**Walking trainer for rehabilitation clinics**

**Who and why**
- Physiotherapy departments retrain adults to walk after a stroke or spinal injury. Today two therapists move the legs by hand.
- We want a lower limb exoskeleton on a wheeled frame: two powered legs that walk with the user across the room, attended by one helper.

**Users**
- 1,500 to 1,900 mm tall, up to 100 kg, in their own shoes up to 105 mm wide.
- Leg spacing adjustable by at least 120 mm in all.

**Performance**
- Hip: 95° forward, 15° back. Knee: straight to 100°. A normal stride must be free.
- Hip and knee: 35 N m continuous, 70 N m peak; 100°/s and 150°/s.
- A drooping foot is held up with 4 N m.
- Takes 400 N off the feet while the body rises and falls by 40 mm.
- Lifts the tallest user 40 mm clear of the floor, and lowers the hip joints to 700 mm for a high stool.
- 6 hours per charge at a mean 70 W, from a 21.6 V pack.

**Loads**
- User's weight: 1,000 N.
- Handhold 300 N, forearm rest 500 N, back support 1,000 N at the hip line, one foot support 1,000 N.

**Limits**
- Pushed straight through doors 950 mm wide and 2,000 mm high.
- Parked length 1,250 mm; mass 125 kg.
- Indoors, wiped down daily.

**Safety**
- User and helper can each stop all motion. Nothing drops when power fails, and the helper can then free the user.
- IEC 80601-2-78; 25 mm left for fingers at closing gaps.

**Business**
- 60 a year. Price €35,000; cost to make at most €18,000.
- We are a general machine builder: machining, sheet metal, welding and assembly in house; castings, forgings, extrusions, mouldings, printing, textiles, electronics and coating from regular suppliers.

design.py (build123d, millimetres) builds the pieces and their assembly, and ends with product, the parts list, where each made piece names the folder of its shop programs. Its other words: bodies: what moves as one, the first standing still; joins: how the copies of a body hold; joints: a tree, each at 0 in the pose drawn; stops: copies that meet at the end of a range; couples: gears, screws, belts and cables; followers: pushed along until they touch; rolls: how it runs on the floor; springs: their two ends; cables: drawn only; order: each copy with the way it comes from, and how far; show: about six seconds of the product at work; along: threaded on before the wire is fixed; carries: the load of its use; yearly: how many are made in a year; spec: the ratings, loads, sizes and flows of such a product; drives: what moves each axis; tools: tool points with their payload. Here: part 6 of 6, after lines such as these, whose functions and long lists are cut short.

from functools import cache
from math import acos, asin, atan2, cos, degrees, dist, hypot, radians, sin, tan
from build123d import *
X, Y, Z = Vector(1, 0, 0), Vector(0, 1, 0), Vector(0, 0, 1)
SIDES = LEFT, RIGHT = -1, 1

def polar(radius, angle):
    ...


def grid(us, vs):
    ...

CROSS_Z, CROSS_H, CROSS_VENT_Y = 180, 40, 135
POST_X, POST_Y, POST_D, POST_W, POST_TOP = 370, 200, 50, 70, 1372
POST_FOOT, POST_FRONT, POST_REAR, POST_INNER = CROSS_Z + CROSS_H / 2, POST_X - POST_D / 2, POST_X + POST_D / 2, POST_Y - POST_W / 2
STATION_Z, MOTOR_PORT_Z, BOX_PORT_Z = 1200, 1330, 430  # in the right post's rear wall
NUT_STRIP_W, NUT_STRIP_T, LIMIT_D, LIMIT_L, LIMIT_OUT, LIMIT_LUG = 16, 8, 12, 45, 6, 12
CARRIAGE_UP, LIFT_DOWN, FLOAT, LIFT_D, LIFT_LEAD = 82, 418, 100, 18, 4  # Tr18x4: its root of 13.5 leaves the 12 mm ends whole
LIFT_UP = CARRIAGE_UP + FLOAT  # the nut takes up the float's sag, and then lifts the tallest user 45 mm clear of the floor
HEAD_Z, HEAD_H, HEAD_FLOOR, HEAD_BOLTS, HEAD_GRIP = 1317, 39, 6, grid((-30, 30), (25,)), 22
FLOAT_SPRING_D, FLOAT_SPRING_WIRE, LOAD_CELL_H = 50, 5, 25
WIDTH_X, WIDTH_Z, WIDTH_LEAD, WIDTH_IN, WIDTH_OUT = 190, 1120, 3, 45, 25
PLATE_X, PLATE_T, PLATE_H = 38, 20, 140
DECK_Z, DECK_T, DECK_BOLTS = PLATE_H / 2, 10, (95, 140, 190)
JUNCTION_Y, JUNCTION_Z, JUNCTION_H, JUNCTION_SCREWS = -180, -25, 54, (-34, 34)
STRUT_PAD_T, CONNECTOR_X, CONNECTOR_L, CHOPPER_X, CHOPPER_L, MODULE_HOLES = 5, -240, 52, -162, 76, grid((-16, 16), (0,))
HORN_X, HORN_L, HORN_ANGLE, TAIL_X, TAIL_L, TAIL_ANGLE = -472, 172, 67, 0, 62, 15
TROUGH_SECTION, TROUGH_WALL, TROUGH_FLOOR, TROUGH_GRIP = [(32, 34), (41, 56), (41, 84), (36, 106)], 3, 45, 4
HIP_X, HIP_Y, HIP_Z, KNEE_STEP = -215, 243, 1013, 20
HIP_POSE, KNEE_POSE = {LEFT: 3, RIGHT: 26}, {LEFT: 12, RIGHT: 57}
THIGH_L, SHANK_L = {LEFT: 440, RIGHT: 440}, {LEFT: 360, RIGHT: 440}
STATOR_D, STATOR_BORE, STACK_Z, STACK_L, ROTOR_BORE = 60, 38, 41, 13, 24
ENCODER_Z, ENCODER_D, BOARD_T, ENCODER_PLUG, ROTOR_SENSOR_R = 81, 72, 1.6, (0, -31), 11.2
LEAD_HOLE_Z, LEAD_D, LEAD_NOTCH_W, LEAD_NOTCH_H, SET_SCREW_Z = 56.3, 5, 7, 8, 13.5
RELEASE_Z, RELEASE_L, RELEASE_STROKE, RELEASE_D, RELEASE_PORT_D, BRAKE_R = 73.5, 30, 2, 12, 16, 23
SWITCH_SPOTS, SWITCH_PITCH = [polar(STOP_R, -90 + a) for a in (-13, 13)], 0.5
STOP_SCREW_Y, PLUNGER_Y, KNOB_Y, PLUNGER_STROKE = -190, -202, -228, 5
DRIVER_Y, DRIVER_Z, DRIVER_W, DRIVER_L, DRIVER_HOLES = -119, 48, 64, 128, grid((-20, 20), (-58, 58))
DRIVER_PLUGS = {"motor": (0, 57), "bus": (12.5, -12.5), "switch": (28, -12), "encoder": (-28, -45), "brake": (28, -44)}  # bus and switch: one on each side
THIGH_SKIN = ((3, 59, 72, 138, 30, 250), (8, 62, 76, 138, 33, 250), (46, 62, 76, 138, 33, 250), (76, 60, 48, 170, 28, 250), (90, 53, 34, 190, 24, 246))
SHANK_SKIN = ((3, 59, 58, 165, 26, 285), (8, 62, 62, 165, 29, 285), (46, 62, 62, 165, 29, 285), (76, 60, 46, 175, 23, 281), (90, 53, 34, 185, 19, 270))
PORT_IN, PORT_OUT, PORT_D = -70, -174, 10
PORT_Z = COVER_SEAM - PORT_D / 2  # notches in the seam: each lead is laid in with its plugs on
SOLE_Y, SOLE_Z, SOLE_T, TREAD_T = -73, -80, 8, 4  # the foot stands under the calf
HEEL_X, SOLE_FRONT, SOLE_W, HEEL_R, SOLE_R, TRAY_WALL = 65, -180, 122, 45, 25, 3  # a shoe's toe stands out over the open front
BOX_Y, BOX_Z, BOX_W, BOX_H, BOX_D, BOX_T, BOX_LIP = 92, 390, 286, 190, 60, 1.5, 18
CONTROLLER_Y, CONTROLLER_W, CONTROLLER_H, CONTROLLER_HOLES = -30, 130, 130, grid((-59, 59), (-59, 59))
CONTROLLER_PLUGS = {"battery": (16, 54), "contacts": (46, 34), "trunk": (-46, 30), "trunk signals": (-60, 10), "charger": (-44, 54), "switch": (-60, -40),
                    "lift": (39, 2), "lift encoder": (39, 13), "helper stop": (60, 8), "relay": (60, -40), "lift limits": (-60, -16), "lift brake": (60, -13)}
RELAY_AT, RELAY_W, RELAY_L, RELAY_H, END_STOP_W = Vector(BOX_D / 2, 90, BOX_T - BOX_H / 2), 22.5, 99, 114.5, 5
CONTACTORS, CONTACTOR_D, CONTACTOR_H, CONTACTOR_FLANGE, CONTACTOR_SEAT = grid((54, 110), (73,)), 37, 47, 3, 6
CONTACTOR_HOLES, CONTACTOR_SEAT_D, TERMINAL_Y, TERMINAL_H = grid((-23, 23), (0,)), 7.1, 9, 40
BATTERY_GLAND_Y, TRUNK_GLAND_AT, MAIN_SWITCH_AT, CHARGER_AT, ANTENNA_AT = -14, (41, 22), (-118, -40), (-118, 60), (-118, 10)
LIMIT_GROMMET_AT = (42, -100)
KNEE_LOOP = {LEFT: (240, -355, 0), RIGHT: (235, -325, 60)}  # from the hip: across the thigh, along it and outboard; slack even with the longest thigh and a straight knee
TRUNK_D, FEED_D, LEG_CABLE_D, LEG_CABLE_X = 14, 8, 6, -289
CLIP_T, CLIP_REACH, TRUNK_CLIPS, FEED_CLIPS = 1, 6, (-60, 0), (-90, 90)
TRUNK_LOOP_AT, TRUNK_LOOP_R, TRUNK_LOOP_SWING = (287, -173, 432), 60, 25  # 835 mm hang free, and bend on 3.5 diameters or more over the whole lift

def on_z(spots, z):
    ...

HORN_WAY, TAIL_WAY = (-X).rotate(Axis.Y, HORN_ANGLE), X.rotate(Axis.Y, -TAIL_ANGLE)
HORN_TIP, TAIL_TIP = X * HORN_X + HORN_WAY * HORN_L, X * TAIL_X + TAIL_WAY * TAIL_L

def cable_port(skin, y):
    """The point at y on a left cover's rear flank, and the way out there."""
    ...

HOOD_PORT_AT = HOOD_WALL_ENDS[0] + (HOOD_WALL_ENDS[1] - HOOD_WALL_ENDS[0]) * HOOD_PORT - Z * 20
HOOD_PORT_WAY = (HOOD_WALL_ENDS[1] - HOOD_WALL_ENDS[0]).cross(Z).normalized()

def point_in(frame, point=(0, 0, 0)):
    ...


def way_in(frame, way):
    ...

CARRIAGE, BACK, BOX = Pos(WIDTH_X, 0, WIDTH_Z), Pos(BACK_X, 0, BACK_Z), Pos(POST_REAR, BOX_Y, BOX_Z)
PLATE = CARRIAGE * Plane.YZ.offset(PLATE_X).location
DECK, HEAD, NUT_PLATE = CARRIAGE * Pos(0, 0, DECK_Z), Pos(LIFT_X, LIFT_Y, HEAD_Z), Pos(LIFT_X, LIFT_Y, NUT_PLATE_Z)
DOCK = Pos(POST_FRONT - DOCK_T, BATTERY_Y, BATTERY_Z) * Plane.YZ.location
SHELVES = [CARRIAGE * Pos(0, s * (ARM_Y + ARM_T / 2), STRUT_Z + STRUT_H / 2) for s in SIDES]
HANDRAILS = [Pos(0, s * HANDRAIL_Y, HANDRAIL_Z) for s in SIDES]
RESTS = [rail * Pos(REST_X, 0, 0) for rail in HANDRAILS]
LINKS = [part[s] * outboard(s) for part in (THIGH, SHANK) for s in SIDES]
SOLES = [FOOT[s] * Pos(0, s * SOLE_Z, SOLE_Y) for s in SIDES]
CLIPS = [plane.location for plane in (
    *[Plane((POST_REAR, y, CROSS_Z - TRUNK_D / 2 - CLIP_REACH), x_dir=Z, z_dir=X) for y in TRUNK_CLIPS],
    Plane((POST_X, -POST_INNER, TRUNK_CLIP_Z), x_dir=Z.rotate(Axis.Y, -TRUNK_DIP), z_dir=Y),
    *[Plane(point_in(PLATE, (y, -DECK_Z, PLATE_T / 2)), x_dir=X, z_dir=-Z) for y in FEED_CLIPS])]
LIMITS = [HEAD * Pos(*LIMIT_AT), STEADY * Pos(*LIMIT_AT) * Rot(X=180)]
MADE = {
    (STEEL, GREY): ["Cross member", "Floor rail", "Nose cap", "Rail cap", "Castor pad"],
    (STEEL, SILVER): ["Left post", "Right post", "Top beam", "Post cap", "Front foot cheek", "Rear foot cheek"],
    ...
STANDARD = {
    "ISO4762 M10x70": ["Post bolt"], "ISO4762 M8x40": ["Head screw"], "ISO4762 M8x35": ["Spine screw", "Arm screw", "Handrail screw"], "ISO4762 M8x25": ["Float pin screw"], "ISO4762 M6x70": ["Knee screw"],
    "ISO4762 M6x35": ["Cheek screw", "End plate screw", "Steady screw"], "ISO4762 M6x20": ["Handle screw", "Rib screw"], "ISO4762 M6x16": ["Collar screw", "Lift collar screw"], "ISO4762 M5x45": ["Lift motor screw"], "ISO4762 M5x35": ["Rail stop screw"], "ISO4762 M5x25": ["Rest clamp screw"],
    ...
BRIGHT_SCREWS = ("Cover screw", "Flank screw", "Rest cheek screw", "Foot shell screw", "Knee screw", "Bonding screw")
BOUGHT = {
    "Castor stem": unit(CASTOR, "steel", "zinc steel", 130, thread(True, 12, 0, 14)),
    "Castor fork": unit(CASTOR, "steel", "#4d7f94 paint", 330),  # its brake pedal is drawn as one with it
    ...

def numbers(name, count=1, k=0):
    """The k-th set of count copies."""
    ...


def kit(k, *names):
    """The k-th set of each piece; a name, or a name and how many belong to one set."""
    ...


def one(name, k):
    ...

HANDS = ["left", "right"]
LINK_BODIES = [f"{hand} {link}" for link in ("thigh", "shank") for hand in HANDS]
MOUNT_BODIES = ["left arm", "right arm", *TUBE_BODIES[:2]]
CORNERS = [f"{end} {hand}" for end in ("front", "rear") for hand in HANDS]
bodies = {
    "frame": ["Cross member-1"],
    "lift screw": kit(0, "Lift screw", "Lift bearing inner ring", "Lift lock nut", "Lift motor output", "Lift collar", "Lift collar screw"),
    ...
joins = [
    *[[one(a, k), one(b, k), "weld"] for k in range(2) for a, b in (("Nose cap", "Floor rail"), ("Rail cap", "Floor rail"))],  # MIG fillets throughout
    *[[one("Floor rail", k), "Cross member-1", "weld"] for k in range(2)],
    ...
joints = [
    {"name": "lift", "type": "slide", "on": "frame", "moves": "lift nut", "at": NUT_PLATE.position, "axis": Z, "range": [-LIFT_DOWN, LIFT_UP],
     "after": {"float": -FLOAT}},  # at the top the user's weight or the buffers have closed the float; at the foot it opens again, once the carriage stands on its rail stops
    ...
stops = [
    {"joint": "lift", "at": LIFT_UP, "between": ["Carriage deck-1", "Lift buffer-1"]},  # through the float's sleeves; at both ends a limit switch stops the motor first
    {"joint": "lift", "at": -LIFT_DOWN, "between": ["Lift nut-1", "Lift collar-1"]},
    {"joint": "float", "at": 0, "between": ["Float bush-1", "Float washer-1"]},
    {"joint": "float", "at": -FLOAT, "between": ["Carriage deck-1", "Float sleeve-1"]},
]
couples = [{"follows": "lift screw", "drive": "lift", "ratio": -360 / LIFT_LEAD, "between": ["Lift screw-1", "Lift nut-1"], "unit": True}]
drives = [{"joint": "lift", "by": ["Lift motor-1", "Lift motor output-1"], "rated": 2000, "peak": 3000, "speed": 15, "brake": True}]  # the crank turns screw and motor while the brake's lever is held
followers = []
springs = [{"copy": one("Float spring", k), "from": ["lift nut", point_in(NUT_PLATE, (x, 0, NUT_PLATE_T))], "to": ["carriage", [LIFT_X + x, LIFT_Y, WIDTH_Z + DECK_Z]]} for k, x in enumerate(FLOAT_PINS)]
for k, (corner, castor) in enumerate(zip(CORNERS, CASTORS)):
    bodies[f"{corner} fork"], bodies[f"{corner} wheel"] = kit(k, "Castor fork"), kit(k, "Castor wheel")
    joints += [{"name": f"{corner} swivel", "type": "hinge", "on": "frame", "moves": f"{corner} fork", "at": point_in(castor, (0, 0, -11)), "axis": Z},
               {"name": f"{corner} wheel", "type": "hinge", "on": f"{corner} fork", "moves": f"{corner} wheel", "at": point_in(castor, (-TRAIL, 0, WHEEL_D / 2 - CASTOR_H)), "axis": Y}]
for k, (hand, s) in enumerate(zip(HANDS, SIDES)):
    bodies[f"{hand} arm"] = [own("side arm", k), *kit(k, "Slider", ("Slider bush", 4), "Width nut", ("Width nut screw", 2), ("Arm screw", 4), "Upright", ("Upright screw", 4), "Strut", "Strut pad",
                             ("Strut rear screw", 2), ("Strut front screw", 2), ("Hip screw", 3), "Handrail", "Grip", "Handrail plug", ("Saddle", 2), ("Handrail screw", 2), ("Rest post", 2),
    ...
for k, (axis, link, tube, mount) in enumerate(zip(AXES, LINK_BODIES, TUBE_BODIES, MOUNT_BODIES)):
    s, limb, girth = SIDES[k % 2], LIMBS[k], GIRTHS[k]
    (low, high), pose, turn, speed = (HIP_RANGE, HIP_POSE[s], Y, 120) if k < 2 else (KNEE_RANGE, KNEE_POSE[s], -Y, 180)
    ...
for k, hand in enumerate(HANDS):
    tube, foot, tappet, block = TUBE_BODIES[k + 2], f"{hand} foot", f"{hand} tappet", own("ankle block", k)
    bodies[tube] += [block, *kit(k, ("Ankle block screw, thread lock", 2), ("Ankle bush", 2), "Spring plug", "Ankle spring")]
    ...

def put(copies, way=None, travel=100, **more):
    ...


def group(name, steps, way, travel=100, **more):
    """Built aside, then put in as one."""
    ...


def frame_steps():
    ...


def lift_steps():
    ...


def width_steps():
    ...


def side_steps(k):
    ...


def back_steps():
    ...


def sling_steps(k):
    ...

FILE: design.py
def electric_steps():
    return [
        put("Station grommet-1", X), put("Helper stop button-1", X), put(numbers("Crank clip", 2), X), put(numbers("Station screw", 4), X), put("Lift crank-1", X), put("Post grommet-1", X),
        *group("control box", [put("Control box-1"), put(kit(0, ("Box standoff", 4), ("Contactor standoff", 4)), -X), put(numbers("Relay rail stud", 2), -Z),
                               put(numbers("Box nut", 4), -X, 15), put(numbers("Box nut", 2, 2), X, 15), put(numbers("Bonding screw", 2), -X), put("Battery gland-1", Z),
                               put("Battery gland nut-1", -Z, 20), put("Trunk gland-1", -Z), put("Trunk gland nut-1", Z, 20),
                               put("Relay rail-1", Z, 30), put(numbers("Relay rail nut", 2), Z, 30), put("Contactor-1", Y, 130), put("Contactor-2", Y), put(numbers("Contactor screw", 4), X),
                               put("Controller board-1", X), put(numbers("Controller screw", 4), X)], X),
        put(numbers("Box washer", 4), X, 30), put(numbers("Box screw, thread lock", 4), X), put("Box grommet-1", X), put("Limit grommet-1", -Z, 20),
        put("Safety relay-1", path=[Z * 20, X * 60]), put(numbers("Relay end stop", 2), path=[Z * 20, Y * 100]),
        *group("box lid", [put("Box lid-1"), put("Main switch-1", X), put(kit(0, "Charging socket", "Antenna"), X), put(numbers("Panel nut", 2), -X, 20)], X),
        put(numbers("Box lid screw, thread lock", 4), X),
        *[put(copy, way_in(clip, Z), 30) for k, (clip, name) in enumerate(zip(CLIPS, kit(0, ("Trunk clip", 3), ("Feed clip", 2)))) for copy in (name, one("Clip screw", k))],
        put("Battery dock-1", -X), put(numbers("Dock screw, thread lock", 2), -X), put("Battery pad-1", -X),
        *group("battery", [put("Battery hood-1"), put("Battery-1", X)], -X), put(numbers("Hood screw", 3), -X),
        put("Hood grommet-1", way_in(DOCK, HOOD_PORT_WAY), 20),
    ]


def run(body, frame, corners, d, hand=1):
    """Points and directions of a cable along its corners, with bends of just over three diameters."""
    corners = [point_in(frame, (hand * x, y, z)) for x, y, z in corners]
    ways = [(b - a).normalized() for a, b in zip(corners, corners[1:])]
    points = [[body, corners[0], ways[0]]]
    for corner, a, b in zip(corners[1:], ways, ways[1:]):
        setback = BEND * d * tan(radians(a.get_angle(b)) / 2)
        points += [[body, corner - a * setback, a], [body, corner + b * setback, b]]
    return [*points, [body, corners[-1], ways[-1]]]


def cable(d, *stretches, finish="black rubber"):
    """Each stretch is a body, a frame and corners; between two stretches the cable hangs free."""
    return {"d": d, "finish": finish, "through": [point for body, frame, corners, *hand in stretches for point in run(body, frame, corners, d, *hand)]}


def on_controller(plug, height):
    return height, CONTROLLER_Y + CONTROLLER_PLUGS[plug][0], CONTROLLER_PLUGS[plug][1]


def on_driver(plug, z, side=1):
    return side * DRIVER_PLUGS[plug][0], DRIVER_Y + DRIVER_PLUGS[plug][1], z


def through_port(skin, y, *depths):
    point, way = cable_port(skin, y)
    return [point - way * depth for depth in depths]


BEND, FLOOR = 3.15, Pos()
PORT_Y, PORT_UP = POST_Y - BOX_Y, BOX_PORT_Z - BOX_Z
CONTACTS, TERMINALS = Vector(on_controller("contacts", 27)), [Vector(CONTACTOR_SEAT + TERMINAL_H + 2, y + s * TERMINAL_Y, z) for y, z in CONTACTORS for s in SIDES]

TRUNK_X, FEED_Z = POST_REAR + TRUNK_D / 2 + CLIP_T, -DECK_Z - FEED_D / 2 - CLIP_T
TRUNK_BOW, TRUNK_HOLD = (point_in(CLIPS[2], (TRUNK_D / 2 + CLIP_REACH, along, TRUNK_D / 2 + CLIP_T)) for along in (80, -8))
TRUNK_LOOP = Pos(TRUNK_LOOP_AT) * Rot(Z=TRUNK_LOOP_SWING)
JUNCTION_FOOT, MOTOR_END = JUNCTION_Z - JUNCTION_H / 2, point_in(HEAD, (22, 215, HEAD_H + 27)) - BOX.position
TOP_LIMIT, FOOT_LIMIT = (point_in(limit, (0, 0, LIMIT_L - LIMIT_OUT)) - BOX.position for limit in LIMITS)

cables = [
    cable(8, ("frame", FLOOR, [*[point_in(DOCK, HOOD_PORT_AT + HOOD_PORT_WAY * out) for out in (-27, 36)], point_in(BOX, (BOX_D / 2, BATTERY_GLAND_Y, 150)),
                               point_in(BOX, (BOX_D / 2, BATTERY_GLAND_Y, 76)), point_in(BOX, on_controller("battery", 26))])),
    cable(TRUNK_D, ("frame", FLOOR, [point_in(BOX, on_controller("trunk", 30)), point_in(BOX, (*TRUNK_GLAND_AT, -58)), point_in(BOX, (*TRUNK_GLAND_AT, CROSS_Z - BOX_Z)), (TRUNK_X, 20, CROSS_Z),
                                     (TRUNK_X, -85, CROSS_Z), (TRUNK_X + 44, -165, CROSS_Z), TRUNK_BOW, TRUNK_HOLD]),
          *[("frame", TRUNK_LOOP * Rot(Y=turn), [(x, 0, -TRUNK_LOOP_R) for x in (1, -1)]) for turn in (0, 48, 96)],
          ("carriage", PLATE, [(JUNCTION_Y + 1, JUNCTION_FOOT - 170, 96), (JUNCTION_Y + 2, JUNCTION_FOOT - 160, 98)]),
          ("carriage", PLATE, [(JUNCTION_Y + 10, JUNCTION_FOOT - z, 54) for z in (10, 0)]),
          finish="#5d6164 plastic"),
    *[cable(d, ("frame", BOX, [MOTOR_END + Z * z, (MOTOR_END.X, PORT_Y + y, MOTOR_END.Z + z), (30, PORT_Y + y, MOTOR_PORT_Z - BOX_Z), (-35, PORT_Y + y, MOTOR_PORT_Z - BOX_Z),
                               (-35, PORT_Y + y, PORT_UP + up), (x, PORT_Y + y, PORT_UP + up), (x, 28, PORT_UP - 6), on_controller(plug, height)]))
      for d, x, y, z, up, plug, height in ((7, 52, 3.4, 6, 0, "lift", 26), (4, 44, -3.4, -6, 2.5, "lift encoder", 17))],
    cable(3, ("frame", BOX, [MOTOR_END - X * 10, (MOTOR_END.X - 10, PORT_Y, MOTOR_END.Z), (24, PORT_Y, MOTOR_PORT_Z - BOX_Z + 5.6), (-14, PORT_Y, MOTOR_PORT_Z - BOX_Z + 5.6), (-14, PORT_Y + 14, MOTOR_PORT_Z - BOX_Z - 10),
                             (-27, PORT_Y, PORT_UP + 5.6), (26, PORT_Y, PORT_UP + 5.6), (26, 40, PORT_UP + 5.6), (42, 40, 30), on_controller("lift brake", 42), on_controller("lift brake", 17)])),
    cable(5, ("frame", BOX, [(4, PORT_Y, STATION_Z - BOX_Z), (-20, PORT_Y, STATION_Z - BOX_Z), (-20, PORT_Y - 3.4, PORT_UP - 2.5), (36, PORT_Y - 3.4, PORT_UP - 2.5), (36, 34, PORT_UP - 2.5),
                             on_controller("helper stop", 36), on_controller("helper stop", 17)])),
    cable(3, ("frame", BOX, [TOP_LIMIT, *[TOP_LIMIT + Vector(step) for step in ((0, 0, 12), (3, 30, 12), (-3, 85, -24))],
                             (50, PORT_Y, MOTOR_PORT_Z - BOX_Z - 5.6), (-41, PORT_Y, MOTOR_PORT_Z - BOX_Z - 5.6), (-41, PORT_Y, PORT_UP - 5.6), (53, PORT_Y, PORT_UP - 5.6),
                             (53, PORT_Y - 8, -10), (53, CONTROLLER_Y - 60, -16), on_controller("lift limits", 17)])),
    cable(3, ("frame", BOX, [FOOT_LIMIT, (FOOT_LIMIT.X, FOOT_LIMIT.Y, -BOX_H / 2 - 20), (*LIMIT_GROMMET_AT, -BOX_H / 2 - 20), (*LIMIT_GROMMET_AT, -16), on_controller("lift limits", 17)])),
    cable(3, ("frame", BOX, [on_controller("trunk", 27), on_controller("trunk signals", 30), on_controller("trunk signals", 17)])),
    *[cable(3.8, ("frame", BOX, corners), finish="red plastic") for s in SIDES for corners in (
        [CONTACTS + (0, -3 * s, 3), CONTACTS + (21 + 2 * s, -3 * s, 3), TERMINALS[0] + (2 * s, -3, -3)],
        [TERMINALS[1] + (2 * s, 4, 0), TERMINALS[2] + (2 * s, -4, 0)],
        [TERMINALS[3] + (2 * s, 0, -4), TERMINALS[3] + (2 * s, 0, -21), TERMINALS[0] + (2 * s, 0, -21), CONTACTS + (21 + 2 * s, -3 * s, -3), CONTACTS + (0, -3 * s, -3)])],
    *[cable(4, ("frame", BOX, [(14, y + 9, z - 16), (14, y + 9, z - 45), (RELAY_AT.X - 4, y + 9, RELAY_AT.Z + RELAY_H - 18)])) for y, z in CONTACTORS],
    cable(4, ("frame", BOX, [on_controller("relay", 17), on_controller("relay", RELAY_AT.X), RELAY_AT + (0, -RELAY_L / 2, RELAY_H - 42)])),
    *[cable(3, ("frame", BOX, [(back, *at), (33, *at), on_controller(plug, 32), on_controller(plug, 19)])) for at, back, plug in ((MAIN_SWITCH_AT, 44.5, "switch"), (CHARGER_AT, 48.5, "charger"))],
    cable(1.2, ("frame", BOX, [(BOX_D + BOX_T - 8, *ANTENNA_AT), (20, *ANTENNA_AT), (14, CONTROLLER_Y - 18, -8)])),  # to the radio module's own socket
    cable(4, ("lift nut", NUT_PLATE, [*on_z([polar(24, 215), (-30, -21), (-85, -21)], -LOAD_CELL_H / 2), (-105, -21, 20)]),
          ("carriage", PLATE, [(JUNCTION_Y + 21, JUNCTION_FOOT - z, 42) for z in (45, 0)])),
    cable(FEED_D, ("carriage", PLATE, [(JUNCTION_Y - 14, JUNCTION_FOOT, 40), (JUNCTION_Y - 14, FEED_Z - 6, 40), (JUNCTION_Y - 4, FEED_Z - 6, 10)]),
          ("left arm", SHELVES[0], [(-95, 0, 16), (CHOPPER_X + CHOPPER_L / 2, 0, 16)])),
    cable(FEED_D, ("carriage", PLATE, [(JUNCTION_Y + 10, JUNCTION_FOOT, 28), (JUNCTION_Y + 10, FEED_Z - 7, 28), (-105, FEED_Z, PLATE_T), (FEED_CLIPS[1] + 10, FEED_Z, PLATE_T)]),
          ("right arm", SHELVES[1], [(-95, 0, 16), (CHOPPER_X + CHOPPER_L / 2, 0, 16)])),
    *[cable(FEED_D, (f"{hand} arm", shelf, [(CHOPPER_X - CHOPPER_L / 2, 0, 16), (CONNECTOR_X + CONNECTOR_L / 2, 0, 16)])) for hand, shelf in zip(HANDS, SHELVES)],
    cable(4, ("left arm", HANDRAILS[0], [HORN_TIP - HORN_WAY * 30, X * HORN_X + HORN_WAY * 24, X * (HORN_X + 24), X * TAIL_X, TAIL_TIP + TAIL_WAY * 20,
                                         TAIL_TIP + Vector(14, 42, 5), *on_z([(50, 44), *grid((WIDTH_X + CONNECTOR_X,), (44, 25))], -126)])),
]

for k, (body, link) in enumerate(zip(LINK_BODIES, LINKS)):
    hand = -SIDES[k % 2]
    inlet = (body, link, [*through_port(THIGH_SKIN if k < 2 else SHANK_SKIN, PORT_IN, -6, 23), (38, -92, 68), on_driver("bus", 68)], hand)
    if k < 2:
        feed = [(MOUNT_BODIES[k], SHELVES[k], [(CONNECTOR_X - CONNECTOR_L / 2, 0, 32), (LEG_CABLE_X, 0, 32), (LEG_CABLE_X, 0, -40), (LEG_CABLE_X + 16, 0, -152), (LEG_CABLE_X - 12, -8 * hand, -152)])]
    else:
        thigh, apex = (LINK_BODIES[k - 2], LINKS[k - 2]), Vector(KNEE_LOOP[-hand]) + Z * (PORT_Z - KNEE_STEP / 2)
        feed = [(*thigh, [on_driver("bus", 68, -1), (36, -158, 69), *through_port(THIGH_SKIN, PORT_OUT, 25, -10)], hand), (*thigh, [apex + Y * 5, apex - Y * 5], hand)]
    cables += [
        cable(LEG_CABLE_D, *feed, inlet),
        cable(LEAD_D, (body, link, [(0, 2.5 - STATOR_D / 2, LEAD_HOLE_Z), (0, -44, LEAD_HOLE_Z), (0, -55, 64), on_driver("motor", 64)]), finish="orange plastic"),
        cable(3.5, (body, link, [(0, ENCODER_PLUG[1] - 2, ENCODER_Z - 2), (0, -48, ENCODER_Z - 2), (-22, -75, 76), on_driver("encoder", 76), on_driver("encoder", 57)]), finish="grey plastic"),
        cable(2.5, (body, link, [(*polar(BRAKE_R, -60), 73), (*polar(48, -60), 74), on_driver("brake", 76), on_driver("brake", 57)]), finish="red plastic"),
        *[cable(2.5, (body, link, [(*spot, 39), (*spot, 58), (s * 30, -70, 58), on_driver("switch", 58, s)])) for s, spot in zip(SIDES, SWITCH_SPOTS)],
    ]


SHOW_LINK, SHOW_CLEAR, STRIDE = 440, 8, 1100  # a user of 1.8 m
# Hip, knee and ankle angles from standing straight, through a stride from heel strike, and while sitting down
GAIT = [(20, 5, 0), (17, 15, -2), (6, 10, 4), (-6, 4, 10), (-15, 12, 14), (-11, 38, 2), (16, 62, 0), (27, 40, 3)]
SITTING = [(4, 8, 4), (19, 29, 10), (34, 46, 12), (50, 62, 12), (66, 76, 10), (82, 88, 6)]


def sole_ends(hip, knee, ankle):
    """Heel and toe, from the hip."""
    foot = Rot(Y=hip) * Pos(Z=-SHOW_LINK) * Rot(Y=-knee) * Pos(Z=-SHOW_LINK) * Rot(Y=ankle)
    return [point_in(foot, (x, 0, SOLE_Y - SOLE_T - TREAD_T)) for x in (HEEL_X, SOLE_FRONT)]


def stance(left, right, roll, seconds, lift=None):
    """The lower foot is held just clear of the floor: by the float while the lift stands, else by the lift with the float in mid travel."""
    drop = SHOW_CLEAR - HIP_Z - min(end.Z for leg in (left, right) for end in sole_ends(*leg))
    lift = drop + FLOAT / 2 if lift is None else lift
    move = {"roll": roll, "lift": lift, "float": drop - lift}
    for hand, s, (hip, knee, ankle) in zip(HANDS, SIDES, (left, right)):
        move |= {f"{hand} hip": hip - HIP_POSE[s], f"{hand} knee": knee - KNEE_POSE[s], f"{hand} ankle": ankle}
    return {"move": move, "seconds": seconds, "steady": True}


show = [
    {"move": {"left shank pin": PLUNGER_STROKE}, "seconds": 0.2},
    {"move": {"left shank length": SHOW_LINK - SHANK_L[LEFT], "handwheel": 720}, "seconds": 0.6},
    {"move": {"left shank pin": 0}, "seconds": 0.2},
    *[stance(GAIT[(n + 2) % 8], GAIT[(n + 6) % 8], STRIDE * n / 8, 0.35, lift=-10) for n in range(10)],
    *[stance(legs, legs, STRIDE * 9 / 8 + sole_ends(*legs)[0].X - HEEL_X, 0.25) for legs in [*SITTING, *reversed(SITTING[:-1])]],
]

product = {
    "name": "Lower limb rehabilitation exoskeleton on a wheeled portal frame",
    "yearly": 60,
    "pieces": {
        **{name: {"folder": name.lower().replace(" ", "_"), "material": material, "finish": finish} for (material, finish), names in MADE.items() for name in names},
        **{name: {"bought": size} | ({"finish": "zinc steel"} if name in BRIGHT_SCREWS else {}) for size, names in STANDARD.items() for name in names},
        **BOUGHT,
    },
    "bodies": bodies,
    "joins": joins,
    "joints": joints,
    "stops": stops,
    "couples": couples,
    "followers": followers,
    "springs": springs,
    "drives": drives,
    "tools": [{"on": "Seat sling-1", "at": [HIP_X, 0, HIP_Z], "payload_kg": 100}],  # the user's weight acts between the hips
    "rolls": {"along": -X, "wheels": [[f"{corner} wheel", one("Castor wheel", k)] for k, corner in enumerate(CORNERS)]},
    # Rails
    #   VBAT, 21.6 V (18 to 25.2 V), 30 A steady and 46 A for a second, 40 A fuse: battery of 60 A, 2 x 4 mm2, to the controller; charged at 5 A through socket, ideal diode (a MOSFET, 0.1 W) and a 7 A fuse
    #   +24V_AUX, 2 A fuse: VBAT through the main switch; feeds the lift's limit switches and the controller's 3.3 V and 12 V converters of 1 A each; the 12 V one feeds the safety relay and, through it, both contactors' coils
    #   VDRIVE: VBAT through two contactors of 50 A in series, two leads of 4 mm2 each way, each on a pin of 23 A; either stop button opens them, so all motors lose power and all five brakes close
    #     behind the contacts three MOSFETs raise it in 0.1 s, so that the 4 mF of the bridges take 1 A; the controller reads it on an ADC pin, and the relay by its auxiliary contact
    #   VLEGS, 30 A fuse: trunk of 2 x 6 mm2 with CAN and both stop channels, to the junction box; from there a 15 A fuse and 2 x 2.5 mm2 to each chopper and leg connector
    #   VLIFT, 15 A fuse: the controller's full bridge
    # Loads and inputs
    #   Leg, which its drivers hold to 11 A steady and 16 A for a second from the supply: 2 x 1.5 mm2 and a CAN pair, each on its own plug, to the hip driver and on to the knee driver;
    #     the right knee's spare plug ends the bus
    #   Hip and knee motors, 10 A rated and 22 A peak in the phases (at a stall that is 5 A from the supply): their driver's bridge of 60 V 100 A MOSFETs, 3 x 1.5 mm2, two pins of 13 A a phase
    #   Brakes, 0.45 A: their driver's low side switch with diode, which pulses the supply down to 18 V to open and 9 V to stay open, 2 x 0.25 mm2
    #   Output encoder, 3.3 V 12 mA, and rotor encoder, 5 V 55 mA from 12 V: their driver's SPI port, 8 cores; travel switches, 10 mA: its two inputs, 3 cores each
    #   Lift motor, 7 A rated and 14 A peak, and its encoder: the controller's bridge and counter, 2 x 1.5 mm2 and 5 cores through the right post
    #   Lift brake, 0.45 A: from VLIFT by the controller's low side switch with diode, which the relay's auxiliary contact also holds off; 2 x 0.25 mm2 through the right post
    #   Lift limit switches, 20 mA: two inputs of the controller, 3 cores each; they end the travel while 25 mm are left for a finger
    #   Load cell, 40 mA: 4 cores to the junction box; it gives the weight that is borne, and ends the lowering once the floor takes any of the carriage's own weight
    #   Contactors, 0.3 A each: one NO contact of the safety relay a coil, 4 cores each; their mirror contacts lie in series with the reset button, so that a welded one bars the restart
    #   Helper's station: 8 cores through the right post; its reset button goes straight to the relay, up and down to two inputs of the controller
    #   User's stop button: 4 cores through the left handrail, leg connector and trunk; in series with the helper's on both channels
    "cables": cables,
    "order": [*frame_steps(), *lift_steps(), *width_steps(), *side_steps(0), *side_steps(1), *back_steps(), *sling_steps(0), *sling_steps(1), *electric_steps()],
    "show": show,
    "carries": [{"on": numbers("Seat sling", 2), "newtons": 1000}],
    "spec": {
        "grams": 125000,
        "volts": 21.6, "watts": 70, "run_hours": 6,
        "loads": [
            {"on": "Handrail-1", "newtons": 300, "way": -Z, "at": point_in(HANDRAILS[0], X * HORN_X + HORN_WAY * 90)},
            {"on": "Forearm trough-1", "newtons": 500, "way": -Z, "at": point_in(RESTS[0], (0, 0, TROUGH_FLOOR))},
            {"on": "Back plate-1", "newtons": 1000, "way": -Z, "at": [HIP_X, 0, HIP_Z]},
            {"on": "Foot plate-1", "newtons": 1000, "way": -Z, "at": point_in(SOLES[0], (-70, 0, 0))},
        ],
        "work": [{"drive": "lift", "by": "motor", "out": "lift", "travel": LIFT_UP + LIFT_DOWN, "newtons": 1000, "rated": 2000}],
    },
}
